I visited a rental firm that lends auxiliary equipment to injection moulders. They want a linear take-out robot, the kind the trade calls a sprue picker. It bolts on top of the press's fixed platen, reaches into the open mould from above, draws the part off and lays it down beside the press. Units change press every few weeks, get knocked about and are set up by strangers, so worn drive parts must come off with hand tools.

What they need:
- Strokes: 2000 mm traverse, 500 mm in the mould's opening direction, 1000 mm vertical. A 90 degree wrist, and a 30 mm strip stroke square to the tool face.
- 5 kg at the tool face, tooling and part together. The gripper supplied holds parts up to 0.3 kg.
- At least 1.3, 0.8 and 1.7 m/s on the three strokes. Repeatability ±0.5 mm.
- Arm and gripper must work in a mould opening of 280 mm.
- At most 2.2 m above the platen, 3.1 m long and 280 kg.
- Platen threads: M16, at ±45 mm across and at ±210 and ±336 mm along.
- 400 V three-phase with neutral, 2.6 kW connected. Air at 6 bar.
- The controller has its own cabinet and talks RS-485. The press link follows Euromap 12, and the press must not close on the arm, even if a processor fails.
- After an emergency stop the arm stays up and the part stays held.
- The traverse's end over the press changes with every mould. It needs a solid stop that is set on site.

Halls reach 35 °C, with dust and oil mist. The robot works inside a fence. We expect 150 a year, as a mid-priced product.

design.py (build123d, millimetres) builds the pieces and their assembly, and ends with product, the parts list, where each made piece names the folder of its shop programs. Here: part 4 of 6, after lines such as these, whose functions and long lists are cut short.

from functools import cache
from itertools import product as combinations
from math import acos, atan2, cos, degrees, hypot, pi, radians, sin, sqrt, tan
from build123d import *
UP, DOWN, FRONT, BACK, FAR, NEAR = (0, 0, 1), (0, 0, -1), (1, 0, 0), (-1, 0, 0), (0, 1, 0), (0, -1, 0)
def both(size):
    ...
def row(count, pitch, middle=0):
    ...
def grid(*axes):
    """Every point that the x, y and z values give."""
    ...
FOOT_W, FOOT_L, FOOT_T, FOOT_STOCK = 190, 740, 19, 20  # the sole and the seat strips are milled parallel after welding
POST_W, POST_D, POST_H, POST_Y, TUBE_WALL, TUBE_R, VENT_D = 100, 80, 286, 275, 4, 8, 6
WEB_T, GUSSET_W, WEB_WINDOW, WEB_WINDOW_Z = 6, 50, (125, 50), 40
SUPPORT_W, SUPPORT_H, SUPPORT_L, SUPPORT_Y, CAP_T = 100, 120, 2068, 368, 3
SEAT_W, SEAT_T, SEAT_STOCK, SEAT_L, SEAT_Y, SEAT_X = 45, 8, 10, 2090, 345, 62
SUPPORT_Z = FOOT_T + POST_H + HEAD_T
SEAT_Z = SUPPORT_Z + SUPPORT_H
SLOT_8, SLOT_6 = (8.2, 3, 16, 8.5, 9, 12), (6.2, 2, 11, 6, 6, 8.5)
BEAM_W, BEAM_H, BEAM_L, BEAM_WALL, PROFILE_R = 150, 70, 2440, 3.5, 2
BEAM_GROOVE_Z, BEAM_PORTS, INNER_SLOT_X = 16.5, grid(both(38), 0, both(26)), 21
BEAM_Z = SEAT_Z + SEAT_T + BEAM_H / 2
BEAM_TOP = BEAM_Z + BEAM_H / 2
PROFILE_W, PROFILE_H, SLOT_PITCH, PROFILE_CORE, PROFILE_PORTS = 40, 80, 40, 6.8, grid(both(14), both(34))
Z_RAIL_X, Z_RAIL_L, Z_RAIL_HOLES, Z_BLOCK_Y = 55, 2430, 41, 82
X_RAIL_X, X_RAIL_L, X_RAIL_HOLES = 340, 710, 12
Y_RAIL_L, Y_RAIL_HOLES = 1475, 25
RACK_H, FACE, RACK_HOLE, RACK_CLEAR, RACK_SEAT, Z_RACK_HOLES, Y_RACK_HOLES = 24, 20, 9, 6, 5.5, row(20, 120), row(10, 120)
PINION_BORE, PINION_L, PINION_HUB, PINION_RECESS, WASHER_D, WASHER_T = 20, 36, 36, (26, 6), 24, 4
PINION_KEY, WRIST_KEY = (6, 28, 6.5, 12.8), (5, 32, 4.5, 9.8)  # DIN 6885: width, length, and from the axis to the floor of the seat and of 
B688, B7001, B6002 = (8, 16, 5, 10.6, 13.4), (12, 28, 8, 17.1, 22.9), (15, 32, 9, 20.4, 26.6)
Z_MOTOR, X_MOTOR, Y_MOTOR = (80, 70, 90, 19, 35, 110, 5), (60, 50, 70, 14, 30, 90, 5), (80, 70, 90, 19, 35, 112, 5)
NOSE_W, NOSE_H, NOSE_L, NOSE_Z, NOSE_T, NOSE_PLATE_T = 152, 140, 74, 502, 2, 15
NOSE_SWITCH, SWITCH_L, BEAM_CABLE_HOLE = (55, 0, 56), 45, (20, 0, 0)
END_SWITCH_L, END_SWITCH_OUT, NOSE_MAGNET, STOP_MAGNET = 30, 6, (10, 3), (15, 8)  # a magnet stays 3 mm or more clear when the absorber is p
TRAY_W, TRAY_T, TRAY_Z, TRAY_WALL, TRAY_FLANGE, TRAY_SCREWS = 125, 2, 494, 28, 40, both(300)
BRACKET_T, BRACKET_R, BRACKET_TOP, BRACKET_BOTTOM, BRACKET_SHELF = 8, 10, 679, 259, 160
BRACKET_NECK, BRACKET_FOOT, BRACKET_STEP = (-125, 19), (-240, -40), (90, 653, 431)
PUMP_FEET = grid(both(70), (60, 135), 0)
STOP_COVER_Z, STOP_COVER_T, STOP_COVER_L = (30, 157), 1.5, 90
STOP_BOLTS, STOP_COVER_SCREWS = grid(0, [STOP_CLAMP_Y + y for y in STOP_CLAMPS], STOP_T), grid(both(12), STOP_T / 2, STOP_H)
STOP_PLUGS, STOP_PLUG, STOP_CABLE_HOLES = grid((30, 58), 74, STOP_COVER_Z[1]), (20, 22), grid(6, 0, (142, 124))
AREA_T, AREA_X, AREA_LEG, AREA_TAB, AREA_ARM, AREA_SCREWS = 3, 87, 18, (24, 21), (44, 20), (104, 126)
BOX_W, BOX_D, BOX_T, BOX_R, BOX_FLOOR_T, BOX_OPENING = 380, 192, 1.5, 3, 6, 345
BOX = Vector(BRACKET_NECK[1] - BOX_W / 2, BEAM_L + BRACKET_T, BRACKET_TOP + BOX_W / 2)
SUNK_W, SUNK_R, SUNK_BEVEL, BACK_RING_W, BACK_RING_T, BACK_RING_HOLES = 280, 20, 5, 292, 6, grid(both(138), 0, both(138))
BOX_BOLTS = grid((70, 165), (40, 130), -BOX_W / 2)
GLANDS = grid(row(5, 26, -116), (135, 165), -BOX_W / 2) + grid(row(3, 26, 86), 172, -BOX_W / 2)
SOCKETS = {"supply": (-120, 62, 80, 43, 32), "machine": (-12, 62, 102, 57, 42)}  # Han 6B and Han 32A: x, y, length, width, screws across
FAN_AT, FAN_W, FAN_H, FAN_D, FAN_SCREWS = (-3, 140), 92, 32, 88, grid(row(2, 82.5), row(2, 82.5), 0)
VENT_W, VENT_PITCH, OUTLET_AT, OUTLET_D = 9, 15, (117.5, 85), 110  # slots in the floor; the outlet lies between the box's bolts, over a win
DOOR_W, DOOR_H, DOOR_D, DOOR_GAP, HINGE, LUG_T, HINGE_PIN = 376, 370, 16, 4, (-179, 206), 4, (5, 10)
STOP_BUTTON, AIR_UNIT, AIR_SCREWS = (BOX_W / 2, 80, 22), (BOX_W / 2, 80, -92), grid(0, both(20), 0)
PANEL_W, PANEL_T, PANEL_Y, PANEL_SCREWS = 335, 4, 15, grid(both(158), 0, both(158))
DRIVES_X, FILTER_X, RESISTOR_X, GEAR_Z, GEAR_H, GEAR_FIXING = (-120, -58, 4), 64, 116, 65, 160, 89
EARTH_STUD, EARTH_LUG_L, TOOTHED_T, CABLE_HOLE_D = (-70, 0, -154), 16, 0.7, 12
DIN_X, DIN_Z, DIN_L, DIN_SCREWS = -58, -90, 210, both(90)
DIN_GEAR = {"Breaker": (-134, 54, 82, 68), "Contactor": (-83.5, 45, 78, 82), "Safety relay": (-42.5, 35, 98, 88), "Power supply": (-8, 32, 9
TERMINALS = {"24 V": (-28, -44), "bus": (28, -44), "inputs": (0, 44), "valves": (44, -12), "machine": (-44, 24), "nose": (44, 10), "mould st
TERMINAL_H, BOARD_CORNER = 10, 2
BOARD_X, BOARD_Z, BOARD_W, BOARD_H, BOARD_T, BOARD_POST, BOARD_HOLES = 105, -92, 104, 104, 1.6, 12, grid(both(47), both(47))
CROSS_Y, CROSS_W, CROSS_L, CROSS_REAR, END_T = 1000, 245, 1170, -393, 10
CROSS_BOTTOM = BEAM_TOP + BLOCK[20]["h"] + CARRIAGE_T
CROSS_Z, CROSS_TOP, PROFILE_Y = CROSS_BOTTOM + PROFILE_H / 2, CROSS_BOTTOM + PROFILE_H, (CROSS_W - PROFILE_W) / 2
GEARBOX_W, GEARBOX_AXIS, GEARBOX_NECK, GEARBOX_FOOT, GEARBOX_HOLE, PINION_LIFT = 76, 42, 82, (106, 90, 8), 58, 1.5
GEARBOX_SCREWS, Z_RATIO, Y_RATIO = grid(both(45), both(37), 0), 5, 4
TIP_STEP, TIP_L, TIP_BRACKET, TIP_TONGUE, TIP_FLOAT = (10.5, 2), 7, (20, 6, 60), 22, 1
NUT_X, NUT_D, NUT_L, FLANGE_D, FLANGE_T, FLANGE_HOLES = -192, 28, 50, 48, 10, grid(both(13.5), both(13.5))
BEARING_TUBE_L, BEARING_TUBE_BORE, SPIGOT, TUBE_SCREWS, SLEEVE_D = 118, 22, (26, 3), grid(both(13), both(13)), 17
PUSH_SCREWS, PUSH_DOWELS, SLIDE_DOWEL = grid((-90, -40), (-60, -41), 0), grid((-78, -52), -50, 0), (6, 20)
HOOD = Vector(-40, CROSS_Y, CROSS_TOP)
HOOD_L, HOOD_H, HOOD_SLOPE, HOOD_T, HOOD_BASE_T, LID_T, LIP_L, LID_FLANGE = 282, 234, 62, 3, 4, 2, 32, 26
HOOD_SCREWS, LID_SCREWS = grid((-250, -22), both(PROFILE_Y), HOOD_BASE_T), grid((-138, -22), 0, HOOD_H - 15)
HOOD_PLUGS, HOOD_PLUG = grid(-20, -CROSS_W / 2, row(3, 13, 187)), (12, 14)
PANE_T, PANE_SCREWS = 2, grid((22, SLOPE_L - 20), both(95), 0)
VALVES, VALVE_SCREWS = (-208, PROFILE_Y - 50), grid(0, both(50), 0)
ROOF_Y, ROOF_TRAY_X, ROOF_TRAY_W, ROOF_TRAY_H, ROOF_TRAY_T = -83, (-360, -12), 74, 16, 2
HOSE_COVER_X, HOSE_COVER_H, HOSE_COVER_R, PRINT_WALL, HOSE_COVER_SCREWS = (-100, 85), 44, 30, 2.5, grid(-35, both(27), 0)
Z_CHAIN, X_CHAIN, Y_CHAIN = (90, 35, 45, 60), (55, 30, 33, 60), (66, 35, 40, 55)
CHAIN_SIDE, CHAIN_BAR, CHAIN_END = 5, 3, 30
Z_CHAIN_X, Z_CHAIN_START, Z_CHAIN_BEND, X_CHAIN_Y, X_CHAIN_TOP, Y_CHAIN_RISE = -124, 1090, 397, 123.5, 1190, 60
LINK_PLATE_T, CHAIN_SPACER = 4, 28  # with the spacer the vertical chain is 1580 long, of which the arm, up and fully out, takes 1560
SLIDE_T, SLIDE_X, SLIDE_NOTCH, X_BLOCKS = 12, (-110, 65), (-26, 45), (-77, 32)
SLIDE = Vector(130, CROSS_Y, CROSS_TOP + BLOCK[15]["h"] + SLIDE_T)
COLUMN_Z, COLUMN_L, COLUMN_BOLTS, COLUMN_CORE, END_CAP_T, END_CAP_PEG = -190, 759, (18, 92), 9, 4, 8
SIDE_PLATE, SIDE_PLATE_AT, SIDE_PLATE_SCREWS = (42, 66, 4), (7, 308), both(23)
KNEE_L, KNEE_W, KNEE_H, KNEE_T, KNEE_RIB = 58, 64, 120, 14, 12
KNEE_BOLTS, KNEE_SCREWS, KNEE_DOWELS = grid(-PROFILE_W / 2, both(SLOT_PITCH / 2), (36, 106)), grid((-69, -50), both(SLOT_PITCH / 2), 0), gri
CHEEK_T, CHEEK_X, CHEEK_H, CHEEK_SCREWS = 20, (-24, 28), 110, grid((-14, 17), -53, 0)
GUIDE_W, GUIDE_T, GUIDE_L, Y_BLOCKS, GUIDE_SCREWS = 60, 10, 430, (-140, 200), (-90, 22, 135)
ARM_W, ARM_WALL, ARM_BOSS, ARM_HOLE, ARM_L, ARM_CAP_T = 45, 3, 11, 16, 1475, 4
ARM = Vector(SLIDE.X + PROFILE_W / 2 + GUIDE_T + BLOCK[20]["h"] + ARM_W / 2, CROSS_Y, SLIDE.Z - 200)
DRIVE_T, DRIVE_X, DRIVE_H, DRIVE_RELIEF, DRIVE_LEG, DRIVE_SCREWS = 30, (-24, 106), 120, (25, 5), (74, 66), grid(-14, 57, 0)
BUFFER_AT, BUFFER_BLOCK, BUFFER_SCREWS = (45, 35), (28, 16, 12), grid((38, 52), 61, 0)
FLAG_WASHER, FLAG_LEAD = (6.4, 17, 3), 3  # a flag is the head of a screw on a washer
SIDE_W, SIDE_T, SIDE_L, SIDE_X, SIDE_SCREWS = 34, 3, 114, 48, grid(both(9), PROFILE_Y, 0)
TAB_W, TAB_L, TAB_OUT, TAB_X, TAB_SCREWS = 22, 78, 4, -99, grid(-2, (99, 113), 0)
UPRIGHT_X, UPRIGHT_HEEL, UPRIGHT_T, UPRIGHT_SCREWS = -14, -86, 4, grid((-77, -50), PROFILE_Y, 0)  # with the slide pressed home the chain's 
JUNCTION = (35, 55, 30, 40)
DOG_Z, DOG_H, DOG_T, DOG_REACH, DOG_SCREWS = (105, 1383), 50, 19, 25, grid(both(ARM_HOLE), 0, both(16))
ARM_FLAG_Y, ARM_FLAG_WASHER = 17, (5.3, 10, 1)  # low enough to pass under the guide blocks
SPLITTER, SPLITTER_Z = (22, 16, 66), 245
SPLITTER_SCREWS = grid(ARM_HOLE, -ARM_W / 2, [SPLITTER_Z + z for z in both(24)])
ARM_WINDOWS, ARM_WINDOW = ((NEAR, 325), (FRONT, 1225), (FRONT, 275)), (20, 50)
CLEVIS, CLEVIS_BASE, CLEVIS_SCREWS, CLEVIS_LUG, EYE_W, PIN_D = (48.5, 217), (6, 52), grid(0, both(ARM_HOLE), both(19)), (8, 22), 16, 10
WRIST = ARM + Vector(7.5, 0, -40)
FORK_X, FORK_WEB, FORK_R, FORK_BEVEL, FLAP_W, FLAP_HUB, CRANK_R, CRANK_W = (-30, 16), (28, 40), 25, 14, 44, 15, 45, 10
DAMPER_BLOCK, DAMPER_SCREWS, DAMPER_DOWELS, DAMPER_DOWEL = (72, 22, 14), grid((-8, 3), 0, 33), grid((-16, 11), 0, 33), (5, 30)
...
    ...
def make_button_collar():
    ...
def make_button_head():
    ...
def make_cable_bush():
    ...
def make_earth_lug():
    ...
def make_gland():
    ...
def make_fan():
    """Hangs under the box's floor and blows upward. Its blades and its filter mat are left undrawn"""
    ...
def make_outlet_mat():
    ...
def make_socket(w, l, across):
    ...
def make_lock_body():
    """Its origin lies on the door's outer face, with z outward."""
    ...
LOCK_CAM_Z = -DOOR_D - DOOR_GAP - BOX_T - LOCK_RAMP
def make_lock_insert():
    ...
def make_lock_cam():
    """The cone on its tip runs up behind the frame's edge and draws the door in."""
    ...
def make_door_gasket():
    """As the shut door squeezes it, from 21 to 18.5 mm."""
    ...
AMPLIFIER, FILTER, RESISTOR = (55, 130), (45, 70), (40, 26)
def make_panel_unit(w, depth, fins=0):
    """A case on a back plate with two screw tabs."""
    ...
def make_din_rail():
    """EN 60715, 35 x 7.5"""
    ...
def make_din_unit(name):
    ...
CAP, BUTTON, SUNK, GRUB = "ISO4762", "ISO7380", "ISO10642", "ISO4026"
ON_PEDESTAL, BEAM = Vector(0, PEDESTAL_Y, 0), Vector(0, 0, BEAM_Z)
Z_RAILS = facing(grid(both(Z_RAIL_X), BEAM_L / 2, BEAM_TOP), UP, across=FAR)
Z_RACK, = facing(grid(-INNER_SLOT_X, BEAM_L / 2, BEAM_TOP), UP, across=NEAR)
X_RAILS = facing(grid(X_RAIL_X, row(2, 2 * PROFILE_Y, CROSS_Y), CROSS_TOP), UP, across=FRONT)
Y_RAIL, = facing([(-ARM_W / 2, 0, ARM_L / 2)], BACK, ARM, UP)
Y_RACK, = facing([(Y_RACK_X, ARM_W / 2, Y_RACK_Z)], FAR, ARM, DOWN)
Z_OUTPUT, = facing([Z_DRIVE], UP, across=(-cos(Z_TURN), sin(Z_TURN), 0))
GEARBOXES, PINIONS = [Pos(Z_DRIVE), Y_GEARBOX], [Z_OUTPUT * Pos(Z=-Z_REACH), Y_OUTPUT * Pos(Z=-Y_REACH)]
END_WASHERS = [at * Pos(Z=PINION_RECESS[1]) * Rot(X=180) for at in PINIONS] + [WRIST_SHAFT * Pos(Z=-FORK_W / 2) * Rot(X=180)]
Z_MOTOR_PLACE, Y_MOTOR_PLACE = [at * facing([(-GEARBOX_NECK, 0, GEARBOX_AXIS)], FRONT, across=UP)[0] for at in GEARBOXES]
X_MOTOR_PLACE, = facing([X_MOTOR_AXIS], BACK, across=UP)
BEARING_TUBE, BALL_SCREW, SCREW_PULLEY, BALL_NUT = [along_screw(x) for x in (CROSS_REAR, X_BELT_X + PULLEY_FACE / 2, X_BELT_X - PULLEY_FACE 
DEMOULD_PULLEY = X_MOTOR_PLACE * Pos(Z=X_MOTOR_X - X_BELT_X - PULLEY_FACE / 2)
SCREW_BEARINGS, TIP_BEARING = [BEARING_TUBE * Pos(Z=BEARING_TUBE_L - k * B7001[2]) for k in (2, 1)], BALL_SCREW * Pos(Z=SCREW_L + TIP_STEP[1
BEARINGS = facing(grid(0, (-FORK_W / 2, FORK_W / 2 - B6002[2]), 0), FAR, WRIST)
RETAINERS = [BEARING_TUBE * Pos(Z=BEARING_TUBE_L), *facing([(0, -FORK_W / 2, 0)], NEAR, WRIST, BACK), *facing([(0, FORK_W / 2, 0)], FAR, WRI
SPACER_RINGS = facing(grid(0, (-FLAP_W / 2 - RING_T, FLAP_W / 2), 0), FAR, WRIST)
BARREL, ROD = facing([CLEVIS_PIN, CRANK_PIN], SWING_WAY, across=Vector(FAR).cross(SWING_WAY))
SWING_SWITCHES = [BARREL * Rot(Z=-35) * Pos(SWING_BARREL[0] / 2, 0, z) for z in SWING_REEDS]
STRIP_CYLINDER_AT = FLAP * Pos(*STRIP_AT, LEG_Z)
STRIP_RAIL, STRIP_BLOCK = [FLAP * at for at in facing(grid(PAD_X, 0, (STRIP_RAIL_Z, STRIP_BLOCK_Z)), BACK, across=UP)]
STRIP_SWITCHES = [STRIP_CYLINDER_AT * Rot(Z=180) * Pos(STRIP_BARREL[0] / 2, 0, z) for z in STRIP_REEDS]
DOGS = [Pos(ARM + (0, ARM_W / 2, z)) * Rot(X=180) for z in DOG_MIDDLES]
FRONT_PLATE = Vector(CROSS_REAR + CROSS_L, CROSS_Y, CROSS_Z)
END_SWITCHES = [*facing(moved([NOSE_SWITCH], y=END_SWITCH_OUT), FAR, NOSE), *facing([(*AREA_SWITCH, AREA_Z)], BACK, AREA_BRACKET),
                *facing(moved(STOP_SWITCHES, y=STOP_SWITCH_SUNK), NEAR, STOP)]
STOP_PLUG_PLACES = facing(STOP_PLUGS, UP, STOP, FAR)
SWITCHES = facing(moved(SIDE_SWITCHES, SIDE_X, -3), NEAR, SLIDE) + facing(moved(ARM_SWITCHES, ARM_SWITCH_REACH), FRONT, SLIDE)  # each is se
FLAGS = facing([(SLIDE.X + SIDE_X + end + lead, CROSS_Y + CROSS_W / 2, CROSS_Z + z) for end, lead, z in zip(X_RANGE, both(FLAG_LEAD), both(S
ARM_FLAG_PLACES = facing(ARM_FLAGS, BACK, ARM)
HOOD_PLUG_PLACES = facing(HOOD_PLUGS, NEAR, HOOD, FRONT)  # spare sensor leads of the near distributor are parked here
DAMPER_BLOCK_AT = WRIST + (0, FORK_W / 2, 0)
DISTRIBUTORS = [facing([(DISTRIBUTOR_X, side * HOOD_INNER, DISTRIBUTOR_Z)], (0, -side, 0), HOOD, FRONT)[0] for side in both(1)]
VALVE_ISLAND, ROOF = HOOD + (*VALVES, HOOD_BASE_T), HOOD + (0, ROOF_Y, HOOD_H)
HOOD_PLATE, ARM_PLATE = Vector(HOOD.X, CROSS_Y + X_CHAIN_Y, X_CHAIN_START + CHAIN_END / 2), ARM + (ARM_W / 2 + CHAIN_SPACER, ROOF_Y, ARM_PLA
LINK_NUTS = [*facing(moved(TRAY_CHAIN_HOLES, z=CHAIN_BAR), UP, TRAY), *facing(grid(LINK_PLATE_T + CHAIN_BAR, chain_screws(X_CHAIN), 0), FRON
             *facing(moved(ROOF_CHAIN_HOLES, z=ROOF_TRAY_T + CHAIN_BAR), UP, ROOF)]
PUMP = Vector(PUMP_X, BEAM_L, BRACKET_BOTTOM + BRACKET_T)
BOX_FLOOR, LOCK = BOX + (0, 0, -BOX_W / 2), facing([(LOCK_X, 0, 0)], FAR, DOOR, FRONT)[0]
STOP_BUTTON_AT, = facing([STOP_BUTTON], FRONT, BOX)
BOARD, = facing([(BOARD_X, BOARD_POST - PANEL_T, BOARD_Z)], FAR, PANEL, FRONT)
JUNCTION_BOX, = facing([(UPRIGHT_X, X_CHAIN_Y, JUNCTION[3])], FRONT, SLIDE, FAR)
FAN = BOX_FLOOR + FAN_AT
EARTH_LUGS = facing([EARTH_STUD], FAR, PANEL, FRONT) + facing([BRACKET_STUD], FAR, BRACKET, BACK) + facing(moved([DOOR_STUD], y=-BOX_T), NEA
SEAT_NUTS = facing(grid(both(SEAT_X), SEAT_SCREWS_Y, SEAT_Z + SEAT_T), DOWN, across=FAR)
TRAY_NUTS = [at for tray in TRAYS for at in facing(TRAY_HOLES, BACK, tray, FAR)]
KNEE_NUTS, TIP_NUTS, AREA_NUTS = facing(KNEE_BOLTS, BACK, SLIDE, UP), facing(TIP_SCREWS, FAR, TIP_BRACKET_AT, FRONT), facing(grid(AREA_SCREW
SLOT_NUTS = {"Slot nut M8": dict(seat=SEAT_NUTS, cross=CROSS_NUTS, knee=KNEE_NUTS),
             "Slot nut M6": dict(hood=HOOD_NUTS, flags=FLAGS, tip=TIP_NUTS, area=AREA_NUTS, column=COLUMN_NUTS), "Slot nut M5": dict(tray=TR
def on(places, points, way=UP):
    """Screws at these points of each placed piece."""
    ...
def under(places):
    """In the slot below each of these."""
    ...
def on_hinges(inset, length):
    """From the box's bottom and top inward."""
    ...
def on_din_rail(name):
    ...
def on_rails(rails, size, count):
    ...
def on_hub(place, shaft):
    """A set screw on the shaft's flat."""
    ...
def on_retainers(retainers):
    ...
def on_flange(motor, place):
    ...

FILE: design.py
# Every screw on the carriage, slide and arm, and every set screw, goes in with medium thread locker, unless its line says otherwise.
SCREWS = {  # name: standard, thread, length, places
    "Seat screw": (CAP, 8, 16, [at * Pos(Z=SEAT_T) for at in SEAT_NUTS]),
    "Traverse rail screw": (CAP, 5, 20, on_rails(Z_RAILS, 20, Z_RAIL_HOLES)),
    "Traverse rack screw": (CAP, 5, 25, on([Z_RACK], grid(Z_RACK_HOLES, 0, FACE - RACK_SEAT))),
    "Nose plate screw": (CAP, 8, 30, facing(moved(BEAM_PORTS, y=-NOSE_PLATE_T), NEAR, BEAM)),
    "Nose cover screw": (BUTTON, 4, 8, [at for side in both(1) for at in facing(moved(NOSE_SCREWS, side * NOSE_W / 2), (side, 0, 0), NOSE)]),
    "End bracket screw": (CAP, 8, 20, facing(moved(BEAM_PORTS, y=BRACKET_T), FAR, BRACKET)),
    "Tray screw": (BUTTON, 5, 8, [at * Pos(Z=TRAY_T) for at in TRAY_NUTS]),
    "Pump screw": (CAP, 6, 16, facing(moved(PUMP_FEET, z=-BRACKET_T), DOWN, PUMP)),
    "Stop clamp screw": (CAP, 8, 30, facing(STOP_BOLTS, UP, STOP)),
    "Stop cover screw": (BUTTON, 5, 10, facing(moved(STOP_COVER_SCREWS, z=STOP_COVER_T), UP, STOP)),
    "Box screw": (CAP, 6, 16, facing(moved(BOX_BOLTS, z=-BRACKET_T - TOOTHED_T), DOWN, BOX)),
    "Earth stud": (BUTTON, 4, 6, on(EARTH_LUGS[:2], [(0, 0, TOOTHED_T)])),
    "Fan screw": (CAP, 4, 40, facing(moved(FAN_SCREWS, z=-FAN_H), DOWN, FAN)),
    "Socket screw": (CAP, 4, 10, [at for x, y, w, _, across in SOCKETS.values() for at in facing(moved(socket_screws(w, across), x, y, -4), DOWN, BOX_FLOOR)]),
    "Air unit screw": (BUTTON, 5, 10, facing(moved(AIR_SCREWS, -BOX_T), BACK, BOX + AIR_UNIT)),
    "Panel screw": (BUTTON, 5, 10, facing(PANEL_SCREWS, FAR, PANEL)),
    "Switchgear screw": (BUTTON, 4, 8, facing(moved(GEAR_SCREWS, y=3) + moved(DIN_HOLES, y=1), FAR, PANEL)),
    "Board screw": (BUTTON, 3, 6, on([BOARD], [(x, y, BOARD_T) for x, y in BOARD_HOLES])),
    "Lock screw": (BUTTON, 5, 10, on([LOCK], [(0, 0, LOCK_CAM_Z - 3)], DOWN)),
    "Carriage block screw": (CAP, 5, 20, facing(moved(Z_BLOCK_SCREWS, z=-Z_BLOCK_SEAT), UP, CARRIAGE)),
    "Gearbox screw": (CAP, 6, 20, on(GEARBOXES, moved(GEARBOX_SCREWS, z=GEARBOX_FOOT[2]))),
    "Gear motor screw": (CAP, 5, 20, on_flange(Z_MOTOR, Z_MOTOR_PLACE) + on_flange(Y_MOTOR, Y_MOTOR_PLACE)),
    "End washer screw": (SUNK, 6, 16, on(END_WASHERS, [(0, 0, WASHER_T)])),
    "Cross arm screw": (CAP, 8, 25, facing(moved(CARRIAGE_BOLTS, z=CARRIAGE_BOLT_SEAT), DOWN, CARRIAGE)),
    "Cross rail screw": (CAP, 4, 20, on_rails(X_RAILS, 15, X_RAIL_HOLES)),
    "Front plate screw": (CAP, 6, 25, facing(END_SCREWS, FRONT, FRONT_PLATE + (END_T, 0, 0))),
    "Rear plate screw": (CAP, 6, 25, facing(END_SCREWS, BACK, (CROSS_REAR - END_T, CROSS_Y, CROSS_Z))),
    "Bearing tube screw": (SUNK, 4, 20, on([BEARING_TUBE], [(x, y, -END_T) for x, y in TUBE_SCREWS], DOWN)),
    "Retainer screw": (SUNK, 3, 10, on_retainers(RETAINERS)),
    "Pulley set screw": (GRUB, 5, 8, on_hub(SCREW_PULLEY, B7001[0]) + on_hub(DEMOULD_PULLEY, X_MOTOR[3])),
    "Flag screw": (CAP, 6, 12, on(FLAGS, [(0, 0, FLAG_WASHER[2])])),
    "Ball nut screw": (CAP, 5, 20, on([BALL_NUT], [(x, y, -FLANGE_T) for x, y in FLANGE_HOLES], DOWN)),

    "Tip bracket screw": (CAP, 6, 14, [at * Pos(Z=TIP_BRACKET[1]) for at in TIP_NUTS]),
    "Area bracket screw": (CAP, 6, 12, [at * Pos(Z=AREA_T) for at in AREA_NUTS]),
    "Hood screw": (CAP, 6, 14, facing(HOOD_SCREWS, UP, HOOD)),
    "Motor plate screw": (CAP, 5, 16, facing(X_PLATE_HOLES, DOWN, HOOD)),
    "Demould motor screw": (CAP, 5, 30, on_flange(X_MOTOR, X_MOTOR_PLACE)),
    "Valve screw": (CAP, 4, 30, facing(moved(VALVE_SCREWS, z=VALVE_BASE), UP, VALVE_ISLAND)),
    "Distributor screw": (BUTTON, 4, 10, on(DISTRIBUTORS, moved(DISTRIBUTOR_HOLES, z=-HOOD_T), DOWN)),
    "Lid screw": (BUTTON, 4, 8, [at for side in both(1) for at in facing(moved(LID_SCREWS, y=side * CROSS_W / 2), (0, side, 0), HOOD)]),
    "Pane screw": (BUTTON, 4, 8, on([Pos(HOOD) * PANE.location], moved(PANE_SCREWS, z=PANE_T))),  # dry, with a nylon patch on the thread
    "Hose cover screw": (CAP, 4, 12, facing(moved(HOSE_COVER_SCREWS, z=ROOF_TRAY_T + 4), UP, ROOF)),
    "Hood plate screw": (CAP, 5, 10, facing(moved(HOOD_PLATE_HOLES, LINK_PLATE_T), FRONT, HOOD)),
    "Tray link screw": (BUTTON, 4, 10, facing(moved(TRAY_CHAIN_HOLES, z=-TRAY_T), DOWN, TRAY)),
    "Carriage link screw": (BUTTON, 4, 8, facing(moved(TONGUE_HOLES, z=HOOD_BASE_T + CHAIN_BAR), UP, HOOD)),
    "Hood link screw": (SUNK, 4, 12, facing(grid(0, chain_screws(X_CHAIN), 0), BACK, HOOD_PLATE)),
    "Slide link screw": (BUTTON, 4, 8, facing(moved(UPRIGHT_HOLES, CHAIN_BAR), FRONT, SLIDE)),
    "Roof link screw": (BUTTON, 4, 12, facing(moved(ROOF_CHAIN_HOLES, z=-LID_T), DOWN, ROOF)),
    "Arm link screw": (BUTTON, 4, 8, facing(grid(LINK_PLATE_T + CHAIN_BAR, chain_screws(Y_CHAIN), 0), FRONT, ARM_PLATE)),
    "Slide block screw": (CAP, 4, 12, facing(moved(X_BLOCK_SCREWS, z=-X_BLOCK_SEAT), UP, SLIDE)),
    "Push arm screw": (CAP, 6, 16, facing(moved(PUSH_SCREWS, z=-PUSH_SEAT), UP, SLIDE)),
    "Knee foot screw": (CAP, 8, 25, facing(moved(KNEE_SCREWS, z=KNEE_T), UP, SLIDE)),
    "Knee screw": (CAP, 8, 25, [at * Pos(Z=KNEE_T) for at in KNEE_NUTS]),
    "Cheek foot screw": (CAP, 6, 25, facing(moved(CHEEK_SCREWS, z=-SLIDE_T), DOWN, SLIDE)),
    "Cheek screw": (CAP, 6, 30, facing(grid(0, -PROFILE_H / 2 - CHEEK_T, COLUMN_BOLTS), NEAR, SLIDE)),
    "Guide block screw": (CAP, 5, 10, facing(moved(Y_BLOCK_SCREWS, PROFILE_W / 2 + Y_BLOCK_SEAT), BACK, SLIDE)),
    "Guide plate screw": (CAP, 6, 12, facing(moved(GUIDE_BOLTS, PROFILE_W / 2 - GUIDE_SEAT), FRONT, SLIDE)),
    "Drive foot screw": (CAP, 6, 25, facing(moved(DRIVE_SCREWS, z=-SLIDE_T), DOWN, SLIDE)),
    "Drive plate screw": (CAP, 6, 25, facing(grid(0, DRIVE_FACE - DRIVE_SEAT, COLUMN_BOLTS), FAR, SLIDE)),
    "Buffer block screw": (CAP, 6, 30, facing(moved(BUFFER_SCREWS, z=DRIVE_H + BUFFER_BLOCK[1]), UP, SLIDE)),
    "Lower buffer screw": (CAP, 6, 40, facing(moved(BUFFER_SCREWS, z=-SLIDE_T - BUFFER_BLOCK[1]), DOWN, SLIDE)),
    "Side plate screw": (BUTTON, 6, 12, facing(moved(SIDE_PLATE_HOLES, y=-SIDE_PLATE[2]), NEAR, SLIDE)),
    "Side piece screw": (CAP, 4, 12, facing(moved(SIDE_SCREWS, SIDE_X, 0, SIDE_T) + moved(TAB_SCREWS, TAB_X, 0, SIDE_T) + moved(UPRIGHT_SCREWS, z=UPRIGHT_T), UP, SLIDE)),
    "Junction screw": (BUTTON, 4, 10, facing(moved(JUNCTION_SCREWS, -UPRIGHT_T), BACK, SLIDE)),
    "Arm rail screw": (CAP, 5, 20, on_rails([Y_RAIL], 20, Y_RAIL_HOLES)),
    "Arm rack screw": (CAP, 5, 25, on([Y_RACK], grid(Y_RACK_HOLES, 0, FACE - RACK_SEAT))),
    "Arm cap screw": (CAP, 5, 16, facing(moved(ARM_ENDS, z=ARM_L + ARM_CAP_T), UP, ARM)),
    "Dog screw": (CAP, 5, 20, on(DOGS, moved(DOG_SCREWS, y=9 - DOG_T), NEAR)),
    "Arm flag screw": (BUTTON, 5, 8, on(ARM_FLAG_PLACES, [(0, 0, ARM_FLAG_WASHER[2])])),
    "Arm plate screw": (CAP, 5, 40, facing(grid(ARM_W / 2 + CHAIN_SPACER + LINK_PLATE_T, both(ARM_HOLE), ARM_PLATE_Z), FRONT, ARM)),
    "Splitter screw": (CAP, 4, 20, facing(moved(SPLITTER_SCREWS, y=-11), NEAR, ARM)),
    "Cylinder bracket screw": (CAP, 5, 16, facing(moved(CLEVIS_SCREWS, ARM_W / 2 + CLEVIS_BASE[0], 0, CLEVIS[1]), FRONT, ARM)),
    "Fork screw": (CAP, 5, 25, facing(moved(ARM_ENDS, z=FORK_WEB[0] - FORK_WEB[1]), DOWN, ARM)),
    "Damper block screw": (CAP, 5, 30, facing(moved(DAMPER_SCREWS, y=DAMPER_BLOCK[1]), FAR, DAMPER_BLOCK_AT)),
    "Strip rail screw": (CAP, 4, 20, on_rails([STRIP_RAIL], 15, STRIP_RAIL_HOLES)),
    "Cylinder foot screw": (CAP, 5, 16, on([FLAP], moved(CYLINDER_FOOT_SCREWS, z=-CYLINDER_FOOT_T), DOWN)),
    "Strip block screw": (CAP, 4, 12, on([TOOL], moved(STRIP_BLOCK_SCREWS, X_BLOCK_SEAT), BACK)),
    "Tool plate screw": (CAP, 5, 14, on([TOOL], moved(STRIP_SCREWS, z=TOOL_SEAT), DOWN)),
    "Gripper screw": (CAP, 6, 12, on([TOOL], moved(TOOL_HOLES, z=-GRIPPER_T), DOWN)),
    "Manifold screw": (BUTTON, 4, 10, on([TOOL], MANIFOLD_HOLES, DOWN)),
}


def screws(name):
    *size, places = SCREWS[name]
    return [at * make_screw(*size) for at in places]


def slot_nuts(name):
    return sum(SLOT_NUTS[name].values(), [])


def copies(piece, places):
    return [at * piece for at in places]


# ---------------------------------------------------------------- cables and hoses

POWER, SIGNAL, SENSOR, WIRE, EARTH, HOSE = "#e8641e rubber", "grey rubber", "#dcd23c rubber", "black rubber", "green-yellow rubber", "#78828c plastic"
BEND = 3.2  # least radius, in diameters
UNDER_BOX, OVER_SLIDE, UNDER_LID = 560, 790, 835  # heights at which the runs cross
STOP_LOOP_W, STOP_LOOP_Z = 28, 305  # the mould stop's leads hang in a loop behind the end bracket, and are drawn through their bushes as it is set


def route(d, finish, *legs):
    """A run over the corners of each leg: (body, corners) or (body, corners, radius)."""
    corners = [(leg[0], Vector(p), leg[2] if leg[2:] else BEND * d) for leg in legs for p in leg[1]]
    ways = [(b[1] - a[1]).normalized() for a, b in zip(corners, corners[1:])]
    through = []
    for (body, p, r), a, b in zip(corners, ways[:1] + ways, ways + ways[-1:]):
        half = radians(a.get_angle(b)) / 2
        through.append((body, p - a * r * tan(half), a))
        if half > radians(50):
            through.append((body, p + (b - a).normalized() * r * (1 / cos(half) - 1), (a + b).normalized()))
        if half > 0.001:
            through.append((body, p + b * r * tan(half), b))
    return dict(d=d, finish=finish, through=[[body, tuple(p), tuple(way)] for body, p, way in through])


def point(place, *p):
    return (place * Pos(*p)).position


def plug(motor, place, k):
    """The last corner before a motor's plug, and the plug's mouth."""
    _, mouth, way = motor_plugs(motor)[k]
    return [point(place, *(mouth + way * 45)), point(place, *mouth)]


def from_box(gland, terminal):
    """From a terminal down through a gland in the box's floor."""
    x, y, z = BOX + GLANDS[gland]
    return [terminal, (terminal[0], terminal[1], z + 140), (x, y, z + 35), (x, y, UNDER_BOX + 12 * (gland % 2 == 0) + 3 * gland)]


def amplifier(k, side):
    return tuple(PANEL + (DRIVES_X[k] + 12 * side, AMPLIFIER[1] - 12, GEAR_Z - GEAR_H / 2))


def to_carriage(x, start):
    """Past the end bracket, along the tray and through the traverse chain."""
    line = [(x, y, z) for y, z in Z_CHAIN_LINE]
    return [("frame", [*start, (min(x - 30, BRACKET_NECK[0] - 12), BEAM_L - 20, tuple(start[-1])[2]), (x, BEAM_L - 260, Z_LOW), line[0]]),
            ("frame", line[1:3], Z_CHAIN[3] - 0.5), ("carriage", line[3:], Z_CHAIN[3])]


def to_slide(lane, start):
    """Out of the hood's window and through the demould chain."""
    y, (_, window_y, z) = CROSS_Y + X_CHAIN_Y + lane, start[-1]
    line = [(u, y, v) for u, v in X_CHAIN_LINE]
    return [("carriage", [*start, (X_LEGS[0], window_y, z), (X_LEGS[0], y, z), line[0]]), ("carriage", line[1:2], X_CHAIN[3]), ("slide", line[2:], X_CHAIN[3])]


def to_arm(k, start):
    """Out of the hood's window, under the hose cover, through the vertical chain and down inside the arm."""
    y, z = CROSS_Y + ROOF_Y + row(7, 6)[k], ARM.Z + ARM_WINDOWS[1][1] - row(4, 10)[k // 2]
    line, rise = [(u, y, v) for u, v in Y_CHAIN_LINE], HOOD.X + HOSE_COVER_X[1] - HOSE_COVER_R
    return [("carriage", [*start, (HOOD.X - 30, y, UNDER_LID), (rise, y, UNDER_LID), (rise, y, ROOF_Z), line[0]]), ("carriage", line[1:2], Y_CHAIN[3]), ("arm", line[2:], Y_CHAIN[3]),
            ("arm", [(Y_LEGS[1], y, z), (Y_LEGS[1], in_arm(k, z).Y, z), in_arm(k, z)])]


def in_arm(k, z):
    return Vector(ARM.X + 7 * (k // 2 - 1), CROSS_Y + both(5)[k % 2], z)


def from_valve(valve, side):
    x, y, z = VALVE_ISLAND + (34, VALVE_ROW[valve] + 4 * side, 38)
    return [(x, y, z), (x + 24, y, z), (x + 24, y, UNDER_LID)]


def arm_side(k, z):
    """Out of the window in the arm's near side."""
    return [in_arm(k, z), (in_arm(k, z).X, CROSS_Y - ARM_W / 2 - 14, z)]


def to_swing(k, lift, port):
    """Out of the window in the arm's front and down along the cylinder, clear of the ball screw."""
    start = in_arm(k, ARM.Z + ARM_WINDOWS[2][1] + lift)
    return [("arm", [start, (ARM.X + 37, start.Y, start.Z), (CLEVIS_PIN.X, CROSS_Y + port[1], start.Z - 18)]), ("swing barrel", [point(BARREL, 0, port[1], 0), point(BARREL, 0, port[1], port[2] - 5)])]


def to_vertical_motor(k, lane, height):
    """From the demould chain's end round the gearbox, and up to a plug."""
    mouth, z = plug(Y_MOTOR, Y_MOTOR_PLACE, k)[1], SLIDE.Z + height
    return "slide", [(X_LEGS[1], CROSS_Y + X_CHAIN_Y + lane, z), *[(X_LEGS[1], mouth.Y, z)] * k, (mouth.X, mouth.Y, z), mouth]


def round_wrist(x, y):
    """Down the arm, past the pivot, and back along the flap's top edge."""
    return [("arm", [(x, CROSS_Y - ARM_W / 2 - 14, WRIST.Z + 130), (x, CROSS_Y + y, WRIST.Z + 50)]), ("flap", [point(FLAP, x - ARM.X - 2, y, 4), point(FLAP, -52, y, FLAP_HUB + 10)])]


def jumper(d, a, b, finish=WIRE):
    """Between two terminals in the box, behind the door."""
    y = BOX.Y + BOX_D - 12
    return route(d, finish, ("frame", [a, (a.X, y, a.Z), (b.X, y, b.Z), b]))

def make_cables():
    din = lambda name, side, x=0: PANEL + (DIN_GEAR[name][0] + x, 0.7 * DIN_GEAR[name][3], DIN_Z + side * (DIN_GEAR[name][2] / 4 + 11))
    front = lambda k, level, x=0: PANEL + (DRIVES_X[k], AMPLIFIER[1] + 8, GEAR_Z + 48 * level + x)
    board = lambda name: point(BOARD, *TERMINALS[name], BOARD_T + TERMINAL_H)
    socket = lambda name, x=0: BOX_FLOOR + (SOCKETS[name][0] + x, SOCKETS[name][1] + 10, 14)
    from_board = lambda gland, name: [board(name), *[(board(name).X, BOX.Y + 140, board(name).Z)], *from_box(gland, tuple(board(name)))[2:]]
    far, near, junction = [point(DISTRIBUTORS[1], 0, 0, DISTRIBUTOR[2]), point(DISTRIBUTORS[0], 0, 0, DISTRIBUTOR[2] / 2), point(JUNCTION_BOX, 0, 0, 0)]
    junction_top, valve_face, window = junction.Z + JUNCTION[1] / 2, VALVE_ISLAND.X + 34, ARM.Z + ARM_WINDOWS[0][1]
    splitter = ARM + ((ARM_W - SPLITTER[0]) / 2, -(ARM_W + SPLITTER[1]) / 2, SPLITTER_Z)
    tail = lambda k, further=0: point(SWITCHES[k], 0, 0, -SWITCH_L - further)
    end_tail = lambda k, further=0: point(END_SWITCHES[k], 0, 0, -END_SWITCH_L - further)
    air, port, terminal = BOX + AIR_UNIT + AIR_OUTLET, PUMP + PUMP_PORT, PUMP + PUMP_GLAND
    inside = GRIPPER_T - GRIPPER_H + MANIFOLD[2] / 2
    feed, feed_gland, lane = din("Terminal row", -1) - (0, 0, 2), BOX + GLANDS[7], CROSS_Y + CROSS_W / 2 - PROFILE_W - 6.5
    runs = [
        route(6, SIGNAL, *to_carriage(-160, from_box(0, amplifier(0, -1))), ("carriage", plug(Z_MOTOR, Z_MOTOR_PLACE, 1))),
        route(8, POWER, *to_carriage(-152, from_box(1, amplifier(0, 1))), ("carriage", plug(Z_MOTOR, Z_MOTOR_PLACE, 0))),
        route(8, POWER, *to_carriage(-142, from_box(3, amplifier(1, 1))), ("carriage", [(-142, CROSS_Y + 25, Z_HIGH), *plug(X_MOTOR, X_MOTOR_PLACE, 0)])),
        route(6, SIGNAL, *to_carriage(-125, from_box(2, amplifier(1, -1))), ("carriage", [(-125, CROSS_Y + 20, Z_HIGH), *plug(X_MOTOR, X_MOTOR_PLACE, 1)])),
        route(8, POWER, *to_carriage(-90, from_box(5, amplifier(2, 1))), *to_slide(14, [(-90, CROSS_Y - 70, Z_HIGH), (-90, CROSS_Y - 70, OVER_SLIDE)]), to_vertical_motor(0, 14, 109)),
        route(6, SIGNAL, *to_carriage(-100, from_box(4, amplifier(2, -1))), *to_slide(0, [(-100, CROSS_Y - 50, Z_HIGH), (-100, CROSS_Y - 50, OVER_SLIDE + 12)]), to_vertical_motor(1, 0, 86)),
        *[route(d, SIGNAL, *to_carriage(-110, from_board(6, name)), ("carriage", [(-110, CROSS_Y + 50, Z_HIGH), (-110, CROSS_Y + 50, far.Z), (-110, far.Y, far.Z)]))
          for d, name in ((8, "inputs"), (4, "valves"))],  # the multicore, and its valve cores
        route(8, WIRE, *to_carriage(-133, [air, (air.X, air.Y, UNDER_BOX - 10), (-150, air.Y, UNDER_BOX - 10)]), ("carriage", [(-133, CROSS_Y + 85, Z_HIGH), (valve_face, CROSS_Y + 85, Z_HIGH)])),
        route(6, HOSE, *to_carriage(-118, [port, (port.X, port.Y, UNDER_BOX - 25)]), ("carriage", [(-118, CROSS_Y + 97, Z_HIGH), (valve_face, CROSS_Y + 97, Z_HIGH)])),
        route(8, WIRE, ("frame", [feed, (feed.X, feed_gland.Y, feed.Z), (feed_gland.X, feed_gland.Y, feed.Z), (feed_gland.X, feed_gland.Y, UNDER_BOX - 45),
                                  (terminal.X, terminal.Y, UNDER_BOX - 45), terminal])),
        route(4, SIGNAL, ("frame", [*from_board(8, "nose"), (BEAM_CABLE_HOLE[0], BEAM_L + 40, UNDER_BOX + 36), (BEAM_CABLE_HOLE[0], BEAM_L + 40, BEAM_Z),
                                    (BEAM_CABLE_HOLE[0], end_tail(0, 13.5).Y, BEAM_Z), end_tail(0, 13.5), end_tail(0)])),
        route(5, SIGNAL, ("carriage", [far + (DISTRIBUTOR[0] / 2, DISTRIBUTOR[2] / 2, 0), far + (DISTRIBUTOR[0] / 2 + 22, DISTRIBUTOR[2] / 2, 0), near + (DISTRIBUTOR[0] / 2 + 22, 0, 0), near + (DISTRIBUTOR[0] / 2, 0, 0)])),
        route(5, SIGNAL, *to_slide(-14, [far + (42, 0, 6), (far.X + 42, CROSS_Y - 28, far.Z + 6), (far.X + 42, CROSS_Y - 28, OVER_SLIDE + 24)]),
              ("slide", [(X_LEGS[1], CROSS_Y + X_CHAIN_Y - 14, junction_top)])),
        route(5, SIGNAL, *to_arm(5, [near + (-30, 0, DISTRIBUTOR[1] / 2), (near.X - 30, near.Y, UNDER_LID)]), ("arm", [*arm_side(5, window), splitter + (0, 0, SPLITTER[2] / 2)])),
        route(6, HOSE, *to_arm(1, from_valve(2, 0)), ("arm", arm_side(1, window - 14)), *round_wrist(in_arm(1, 0).X, -57),
              ("flap", [point(FLAP, -72, -20, FLAP_HUB + 12), point(FLAP, -72, 62, FLAP_HUB + 4), point(FLAP, STRIP_AT[0], 66, -30)]),
              ("tool", [point(TOOL, *VACUUM_HOLE[:2], 24), point(TOOL, *VACUUM_HOLE[:2], inside), point(TOOL, VACUUM_HOLE[0], MANIFOLD[1] / 2, inside)], 12)),
        route(4, HOSE, *to_arm(6, from_valve(3, 0)), *to_swing(6, 14, SWING_PORTS[2])),
        route(3, SENSOR, ("carriage", [end_tail(1), end_tail(1, 12), (end_tail(1, 12).X, lane, end_tail(1).Z), (end_tail(1, 12).X, lane, CROSS_BOTTOM + 20), (-70, lane, CROSS_BOTTOM + 20),
                                       (-95, lane - 15, CROSS_BOTTOM + 50), (-95, lane - 15, far.Z - 40), (-95, far.Y + 11, far.Z - 40), (-95, far.Y + 11, far.Z - DISTRIBUTOR[1] / 2)])),
    ]
    for k, side in enumerate(both(1)):
        strip_port, port_way = Vector(STRIP_PORTS[k]), ((14, 0, 0), (0, 0, 50))[k]
        bush, stop_plug = BRACKET + STOP_CABLE_HOLES[k], STOP_PLUG_PLACES[k]
        loop = [(bush.X - x, bush.Y + 60 - 3 * side, z) for x, z in ((STOP_LOOP_W, UNDER_BOX + 20), (STOP_LOOP_W, STOP_LOOP_Z), (0, STOP_LOOP_Z), (0, bush.Z))]
        beside, behind = junction + (JUNCTION[2] / 2, JUNCTION[0] / 2, 6 * side), junction + (JUNCTION[2] / 2 + 4 * side, -JUNCTION[0] / 2, 0)
        runs += [
            route(4, HOSE, *to_arm(4 - k, from_valve(0, side)), *to_swing(4 - k, 2, SWING_PORTS[k])),
            route(4, HOSE, *to_arm(2 * k, from_valve(1, side)), ("arm", arm_side(2 * k, window + 10)), *round_wrist(ARM.X - 15 + 2 * side, -45 - 2.5 * side),
                  ("flap", [point(STRIP_CYLINDER_AT, *(strip_port + port_way)), point(STRIP_CYLINDER_AT, *strip_port)])),
            route(3, WIRE, ("arm", [splitter + (6, 3 * side, -SPLITTER[2] / 2), splitter + (6, 3 * side, -SPLITTER[2] / 2 - 12)]),
                  ("swing barrel", [point(SWING_SWITCHES[k], 4, -16, 0), point(SWING_SWITCHES[k], 2, -2.5, 0)])),
            route(3, WIRE, ("arm", [splitter + (-3 + 2 * side, 0, -SPLITTER[2] / 2)]), *round_wrist(splitter.X - 3 + 2 * side, -50 + 2 * side),
                  ("flap", [point(STRIP_CYLINDER_AT, -19 - k, -12 + 3 * side, STRIP_BARREL[1] + 8), point(STRIP_SWITCHES[k], 4, 12 + 3 * k, 0), point(STRIP_SWITCHES[k], 2, 2.5, 0)])),
            route(4, SENSOR, ("frame", [*from_board(9, "mould stop"), *loop, bush - (0, 40, 0)]),
                  ("mould stop", [point(stop_plug, *(STOP_PLUG_WAY * (STOP_PLUG[1] + further) + (0, 0, STOP_PLUG[0]))) for further in (16 - 6 * side, 0)])),
            route(3, SENSOR, ("mould stop", [end_tail(2 + k), end_tail(2 + k, 16), point(stop_plug, 0, 0, -32), point(stop_plug, 0, 0, -10)])),
            route(3, WIRE, ("slide", [tail(k), way_out := tail(k, 14 - 3 * side), (way_out.X, way_out.Y, beside.Z), (beside.X, way_out.Y, beside.Z), beside])),
            route(3, SENSOR, ("slide", [tail(2 + k), clear := tail(2 + k, 44 - 2 * side), (clear.X, CROSS_Y + 55, UNDER_LID + 3 * side),
                                      (behind.X, CROSS_Y + 84, UNDER_LID + 3 * side), (behind.X, CROSS_Y + 84, behind.Z), behind])),
        ]
    for k, y in enumerate(VALVE_ROW):
        valve, x = VALVE_ISLAND + (26, y, VALVE_H), far.X - 8 - 12 * k
        runs.append(route(4, POWER, ("carriage", [valve, (valve.X, valve.Y, OVER_SLIDE), (x, far.Y + 11, OVER_SLIDE), (x, far.Y + 11, far.Z + DISTRIBUTOR[1] / 2)])))
    for k, at in enumerate(HOOD_PLUG_PLACES):
        start, x, z, socket_x = point(at, HOOD_PLUG[1], 0, HOOD_PLUG[0]), HOOD.X + 20 + 5 * k, near.Z + 30 + 5 * k, near.X + 42 - 12 * k
        runs.append(route(3, SENSOR, ("carriage", [start, (x, start.Y, start.Z), (x, near.Y + 8, z), (socket_x, near.Y + 8, z), (socket_x, near.Y + 8, near.Z + DISTRIBUTOR[1] / 2)])))
    for side, (x, y) in combinations(both(1), zip(CUP_X, (9, 3))):
        corners = (MANIFOLD_X - MANIFOLD[0] / 2, side * y, CUP_Z), (x, side * y, CUP_Z), (x, side * (GRIPPER_W / 2 - CUP_STUD), CUP_Z)
        runs.append(route(4, HOSE, ("tool", [point(TOOL, *p) for p in corners])))
    line_filter, button = PANEL + (FILTER_X, FILTER[1], GEAR_Z), point(STOP_BUTTON_AT, 0, 0, -48)
    relay, guard = din("Safety relay", 1), din("Safety relay", -1)
    inlet, earth, fan = socket("supply", 24), din("Terminal row", -1, 10), din("Power supply", -1, -12)
    instant, delayed = [[din("Safety relay", level, x) for x in (-13, 7, 13)] for level in (1, -1)]
    bond, lead, dump, coil = *[BOX + at for at in GLANDS[10:]], BOX + AIR_UNIT + DUMP_COIL
    resistor = lambda z: PANEL + (RESISTOR_X, RESISTOR[1], GEAR_Z + z)
    lug, bracket_lug, door_lug = [point(at, EARTH_LUG_L, 0, 2.5) for at in EARTH_LUGS]
    return runs + [
        route(8, WIRE, ("frame", [socket("supply", -14), (socket("supply", -14).X, socket("supply").Y - 10, PANEL.Z + DIN_Z - DIN_GEAR["Breaker"][2] / 2)])),
        route(6, SIGNAL, ("frame", [socket("machine", 10), socket("machine", 10) + (0, 0, 22), board("machine") + (0, 55, 0), board("machine")])),
        route(4, SIGNAL, ("frame", [socket("machine", -20), (guard.X, socket("machine").Y, PANEL.Z + DIN_Z - DIN_GEAR["Safety relay"][2] / 2)])),
        route(4, WIRE, ("frame", [button, button - (20, 0, 0), (button.X - 20, BOX.Y + BOX_D - 22, relay.Z), (relay.X, BOX.Y + BOX_D - 22, relay.Z), relay])),
        jumper(6, din("Breaker", 1, -12), line_filter + (0, 0, 50)), jumper(6, line_filter - (0, 0, 50), din("Contactor", 1, -10)), jumper(6, din("Contactor", -1, -12), front(0, -1)),
        *[jumper(5, front(k, -1, 8), front(k + 1, -1, -8)) for k in (0, 1)], *[jumper(4, front(k, 1, 8), front(k + 1, 1, -8), SIGNAL) for k in (0, 1)],
        jumper(4, board("bus"), front(2, 1, 8), SIGNAL), *[jumper(5, front(k, -1, 14), front(k + 1, -1, -14), POWER) for k in (0, 1)], jumper(4, front(2, -1, 14), resistor(30), POWER),  # DC link
        jumper(4, din("Breaker", 1, 12), din("Power supply", 1)), jumper(3, din("Power supply", -1), din("Terminal row", -1, -10)), jumper(3, din("Terminal row", 1), board("24 V")),
        jumper(3, din("Terminal row", 1, -10), guard), jumper(6, line_filter - (0, 0, 30), din("Terminal row", 1, 10)),
        jumper(3, din("Power supply", -1, 12), front(0, 0, -8)), *[jumper(3, front(k, 0, 8), front(k + 1, 0, -8)) for k in (0, 1)],
        jumper(3, instant[0], front(0, 0, -14), SIGNAL), jumper(3, instant[1], board("24 V") + (4, 0, 0)),  # quick stop; the valves' supply
        route(4, WIRE, ("frame", [instant[2], (instant[2].X, dump.Y + 20, instant[2].Z), (instant[2].X, dump.Y + 20, dump.Z + 60), dump + (0, 0, 25), dump - (0, 0, 72), (coil.X, coil.Y, dump.Z - 72), coil])),
        jumper(4, delayed[0], front(0, 0), SIGNAL), *[jumper(4, front(k, 0, 14), front(k + 1, 0, -14), SIGNAL) for k in (0, 1)],  # safe torque off, looped on with the quick stop
        jumper(3, delayed[1], front(2, 0, 14)), jumper(3, delayed[2], resistor(-30)), jumper(3, resistor(-50), din("Contactor", 1, 7)),  # the brake's supply; the coil, over the thermal switch
        jumper(3, din("Contactor", -1, 14), din("Safety relay", -1, -6), SIGNAL),  # mirror contact
        route(3, EARTH, ("frame", [inlet, (inlet.X, inlet.Y, lug.Z), (lug.X + 14, inlet.Y, lug.Z), lug + (14, 0, 0), lug])),
        route(3, EARTH, ("frame", [earth, (earth.X, earth.Y, lug.Z), (earth.X, lug.Y, lug.Z), lug])),
        route(4, EARTH, ("frame", [earth, (earth.X, bond.Y, earth.Z), (bond.X, bond.Y, bond.Z + 35), (bond.X, bond.Y, bracket_lug.Z), bracket_lug - (20, 0, 0), bracket_lug])),
        route(3, EARTH, ("frame", [lug, lug + (14, 0, 0), (lug.X + 14, lug.Y + 60, lug.Z), door_lug + (-14, -90, 0), door_lug + (-14, -50, 70)]),
              ("door", [door_lug + (-14, 0, 70), door_lug + (-14, 0, 0), door_lug])),
        route(4, WIRE, ("frame", [fan, (fan.X, lead.Y, fan.Z), lead + (0, 0, 35), lead - (0, 0, 50), FAN + (FAN_D / 2, 0, -50), FAN + (FAN_D / 2, 0, -FAN_H)])),
    ]


if __name__ == "__main__":
    assembly = Compound(children=[
        Pos(ON_PEDESTAL) * make_foot(),  # Foot-1
        *copies(make_post(), facing(grid(0, both(POST_Y), FOOT_T), UP, ON_PEDESTAL, FRONT)),  # Post
        Pos(ON_PEDESTAL + (0, 0, FOOT_T)) * make_web(),  # Web-1
        *copies(make_gusset(), facing(grid(0, both(POST_Y + (POST_D + GUSSET_W) / 2), FOOT_T), UP, ON_PEDESTAL, FRONT)),  # Gusset
        Pos(ON_PEDESTAL + (0, 0, FOOT_T + POST_H)) * make_pedestal_head(),  # Pedestal head-1
        Pos(0, SUPPORT_Y, SUPPORT_Z + SUPPORT_H / 2) * make_support(),  # Support-1
        *copies(make_support_cap(), facing(grid(0, (-CAP_T, SUPPORT_L), SUPPORT_H / 2), UP, (0, SUPPORT_Y, SUPPORT_Z), FRONT)),  # Support cap
        *copies(make_seat_strip(), [Pos(side * SEAT_X, SEAT_Y + SEAT_L / 2, SEAT_Z) * Rot(Z=90 - 90 * side) for side in both(1)]),  # Seat strip
        Pos(BEAM) * make_beam(),  # Beam-1
        *copies(make_traverse_slot_bar(), under(Z_RAILS)),  # Traverse slot bar
        under([Z_RACK])[0] * make_rack_slot_bar(),  # Rack slot bar-1
        *copies(make_rail(20, Z_RAIL_L, Z_RAIL_HOLES), Z_RAILS),  # Traverse rail
        Z_RACK * make_traverse_rack(),  # Traverse rack-1
        Pos(BEAM_W / 2 - SLOT_6[5], 0, BEAM_Z + BEAM_GROOVE_Z) * make_area_strip(),  # Area strip-1
        Pos(NOSE) * make_nose_plate(),  # Nose plate-1
        Pos(NOSE) * make_nose_cover(),  # Nose cover-1
        *copies(make_nose_cheek(), facing(grid(both((NOSE_W - NOSE_T) / 2), 0, 0), UP, NOSE, FRONT)),  # Nose cheek
        *copies(make_chain_tray(), [Pos(at) for at in TRAYS]),  # Chain tray
        *copies(make_nut(4, 7, 3.2), LINK_NUTS),  # Link nut
        Pos(BRACKET) * make_end_bracket(),  # End bracket-1
        Pos(PUMP) * make_pump(),  # Vacuum pump-1
        Pos(STOP) * make_stop_base(),  # Stop base-1
        Pos(STOP) * make_stop_cover(),  # Stop cover-1
        *copies(make_stop_cheek(), facing(grid((STOP_SIDES[0] + STOP_COVER_T / 2, STOP_SIDES[1] - STOP_COVER_T / 2), 0, 0), UP, STOP, FRONT)),  # Stop cheek
        *copies(make_stop_plug(), STOP_PLUG_PLACES),  # Stop plug
        *copies(make_nut(12, 18, 6), [at * Pos(Z=-STOP_COVER_T - 6) for at in STOP_PLUG_PLACES]),  # Stop plug nut
        Pos(BOX) * make_box_shell(),  # Box shell-1
        Pos(BOX) * make_box_side(),  # Box side-1
        Pos(BOX) * make_box_back(),  # Box back-1
        Pos(BOX + (0, BOX_T, 0)) * make_back_ring(),  # Back ring-1
        Pos(BOX + (0, BOX_T + BACK_RING_T, 0)) * make_back_panel(),  # Back panel-1
        Pos(BOX + (0, BOX_D, 0)) * make_box_frame(),  # Box frame-1
        Pos(BOX_FLOOR) * make_box_floor(),  # Box floor-1
        *copies(make_hinge_lug(), on_hinges(0, LUG_T)),  # Hinge lug
        *copies(make_collar(5.3, 10, 1), on_hinges(LUG_T, 1)),  # Hinge washer
        *copies(make_pin(*HINGE_PIN), on_hinges(0, HINGE_PIN[1])),  # Hinge pin
        Pos(DOOR) * make_door(),  # Door-1
        Pos(DOOR) * make_door_gasket(),  # Door gasket-1
        LOCK * make_lock_body(),  # Lock body-1
        LOCK * make_lock_insert(),  # Lock insert-1
        LOCK * make_lock_cam(),  # Lock cam-1
        *copies(make_nut(22, 27, 5), [at * Pos(Z=-BOX_T - 5) for at in (STOP_BUTTON_AT, LOCK)]),  # Panel nut
        STOP_BUTTON_AT * make_button_collar(),  # Stop button collar-1
        STOP_BUTTON_AT * make_button_head(),  # Stop button head-1
        Pos(BOX + AIR_UNIT) * make_air_unit(),  # Air unit-1
        Pos(BOX + AIR_UNIT) * make_air_knob(),  # Air knob-1
        *copies(make_gland(), facing(GLANDS, DOWN, BOX)),  # Gland
        *copies(make_cable_bush(), facing(moved([BEAM_CABLE_HOLE, *STOP_CABLE_HOLES], y=BRACKET_T), FAR, BRACKET)),  # Cable bush
        *copies(make_earth_lug(), EARTH_LUGS),  # Earth lug
        EARTH_LUGS[2] * Pos(Z=-BOX_T) * make_door_stud(),  # Door stud-1
        EARTH_LUGS[2] * Pos(Z=TOOTHED_T) * make_nut(4, 7, 3.2),  # Door stud nut-1
        Pos(FAN) * make_fan(),  # Fan-1
        Pos(BOX_FLOOR + (*OUTLET_AT, BOX_FLOOR_T)) * make_outlet_mat(),  # Outlet mat-1
        *copies(make_collar(6.4, 11, TOOTHED_T), facing(moved(BOX_BOLTS, z=-BRACKET_T), DOWN, BOX)),  # Toothed washer
        Pos(BOX_FLOOR + SOCKETS["supply"][:2]) * make_socket(*SOCKETS["supply"][2:]),  # Supply socket-1
        Pos(BOX_FLOOR + SOCKETS["machine"][:2]) * make_socket(*SOCKETS["machine"][2:]),  # Machine socket-1
        *copies(make_collar(5, 7.1, PANEL_Y), facing(PANEL_SCREWS, FAR, BOX)),  # Panel standoff
        Pos(PANEL) * make_mounting_panel(),  # Mounting panel-1
        *copies(make_panel_unit(*AMPLIFIER, 4), facing(grid(DRIVES_X, 0, GEAR_Z), UP, PANEL, FRONT)),  # Servo amplifier
        Pos(PANEL + (FILTER_X, 0, GEAR_Z)) * make_panel_unit(*FILTER),  # Line filter-1
        Pos(PANEL + (RESISTOR_X, 0, GEAR_Z)) * make_panel_unit(*RESISTOR),  # Braking resistor-1
        Pos(PANEL + (DIN_X, 0, DIN_Z)) * make_din_rail(),  # DIN rail-1
        on_din_rail("Breaker") * make_din_unit("Breaker"),  # Breaker-1
        on_din_rail("Contactor") * make_din_unit("Contactor"),  # Contactor-1
        on_din_rail("Safety relay") * make_din_unit("Safety relay"),  # Safety relay-1
        on_din_rail("Power supply") * make_din_unit("Power supply"),  # Power supply-1
        on_din_rail("Terminal row") * make_din_unit("Terminal row"),  # Terminal row-1
        *copies(make_collar(3, 4.2, BOARD_POST), facing(moved(BOARD_POSTS, y=-PANEL_T), FAR, PANEL)),  # Board standoff
        BOARD * make_io_board(),  # IO board-1
        *copies(make_guide_block(20), facing(moved(Z_BLOCKS, 0, CROSS_Y, BEAM_TOP), UP, across=FAR) + facing(grid(ARM.X - SLIDE.X - ARM_W / 2, 0, Y_BLOCKS), BACK, SLIDE, UP)),  # Large guide block
        Pos(CARRIAGE) * make_carriage_plate(),  # Carriage plate-1
        GEARBOXES[0] * make_gearbox_case(Z_REACH, 0),  # Gearbox case-1
        Z_MOTOR_PLACE * make_gearbox_input(),  # Gearbox input-1
        Z_OUTPUT * make_gearbox_output(Z_REACH),  # Gearbox output-1
        Z_MOTOR_PLACE * make_stator(Z_MOTOR),  # Traverse stator-1
        Z_MOTOR_PLACE * make_rotor(Z_MOTOR),  # Traverse rotor-1
        Z_MOTOR_PLACE * make_resolver(Z_MOTOR),  # Traverse resolver-1
        *copies(make_pinion(), PINIONS),  # Pinion
        *copies(make_key(PINION_KEY), [at * Pos(Z=KEY_Z) for at in PINIONS]),  # Key
        *copies(make_end_washer(), END_WASHERS),  # End washer
        *copies(make_cross_profile(), facing(grid(CROSS_REAR, row(2, 2 * PROFILE_Y, CROSS_Y), CROSS_Z), UP, across=FRONT)),  # Cross profile
        *copies(make_cross_slot_bar(), under(X_RAILS)),  # Cross slot bar
        *copies(make_rail(15, X_RAIL_L, X_RAIL_HOLES), X_RAILS),  # Cross rail
        Pos(FRONT_PLATE) * make_front_plate(),  # Front plate-1
        Pos(CROSS_REAR, CROSS_Y, CROSS_Z) * make_rear_plate(),  # Rear plate-1
        BEARING_TUBE * make_bearing_tube(),  # Bearing tube-1
        *copies(make_inner_ring(B7001), SCREW_BEARINGS),  # Screw bearing inner
        *copies(make_outer_ring(B7001), SCREW_BEARINGS),  # Screw bearing outer
        *copies(make_inner_ring(B6002), BEARINGS),  # Bearing inner
        *copies(make_outer_ring(B6002), BEARINGS),  # Bearing outer
        *copies(make_retainer(), RETAINERS),  # Retainer
        *copies(make_spacer_ring(), SPACER_RINGS),  # Spacer ring
        BALL_SCREW * make_ball_screw(),  # Ball screw-1
        BALL_NUT * make_ball_nut(),  # Ball nut-1
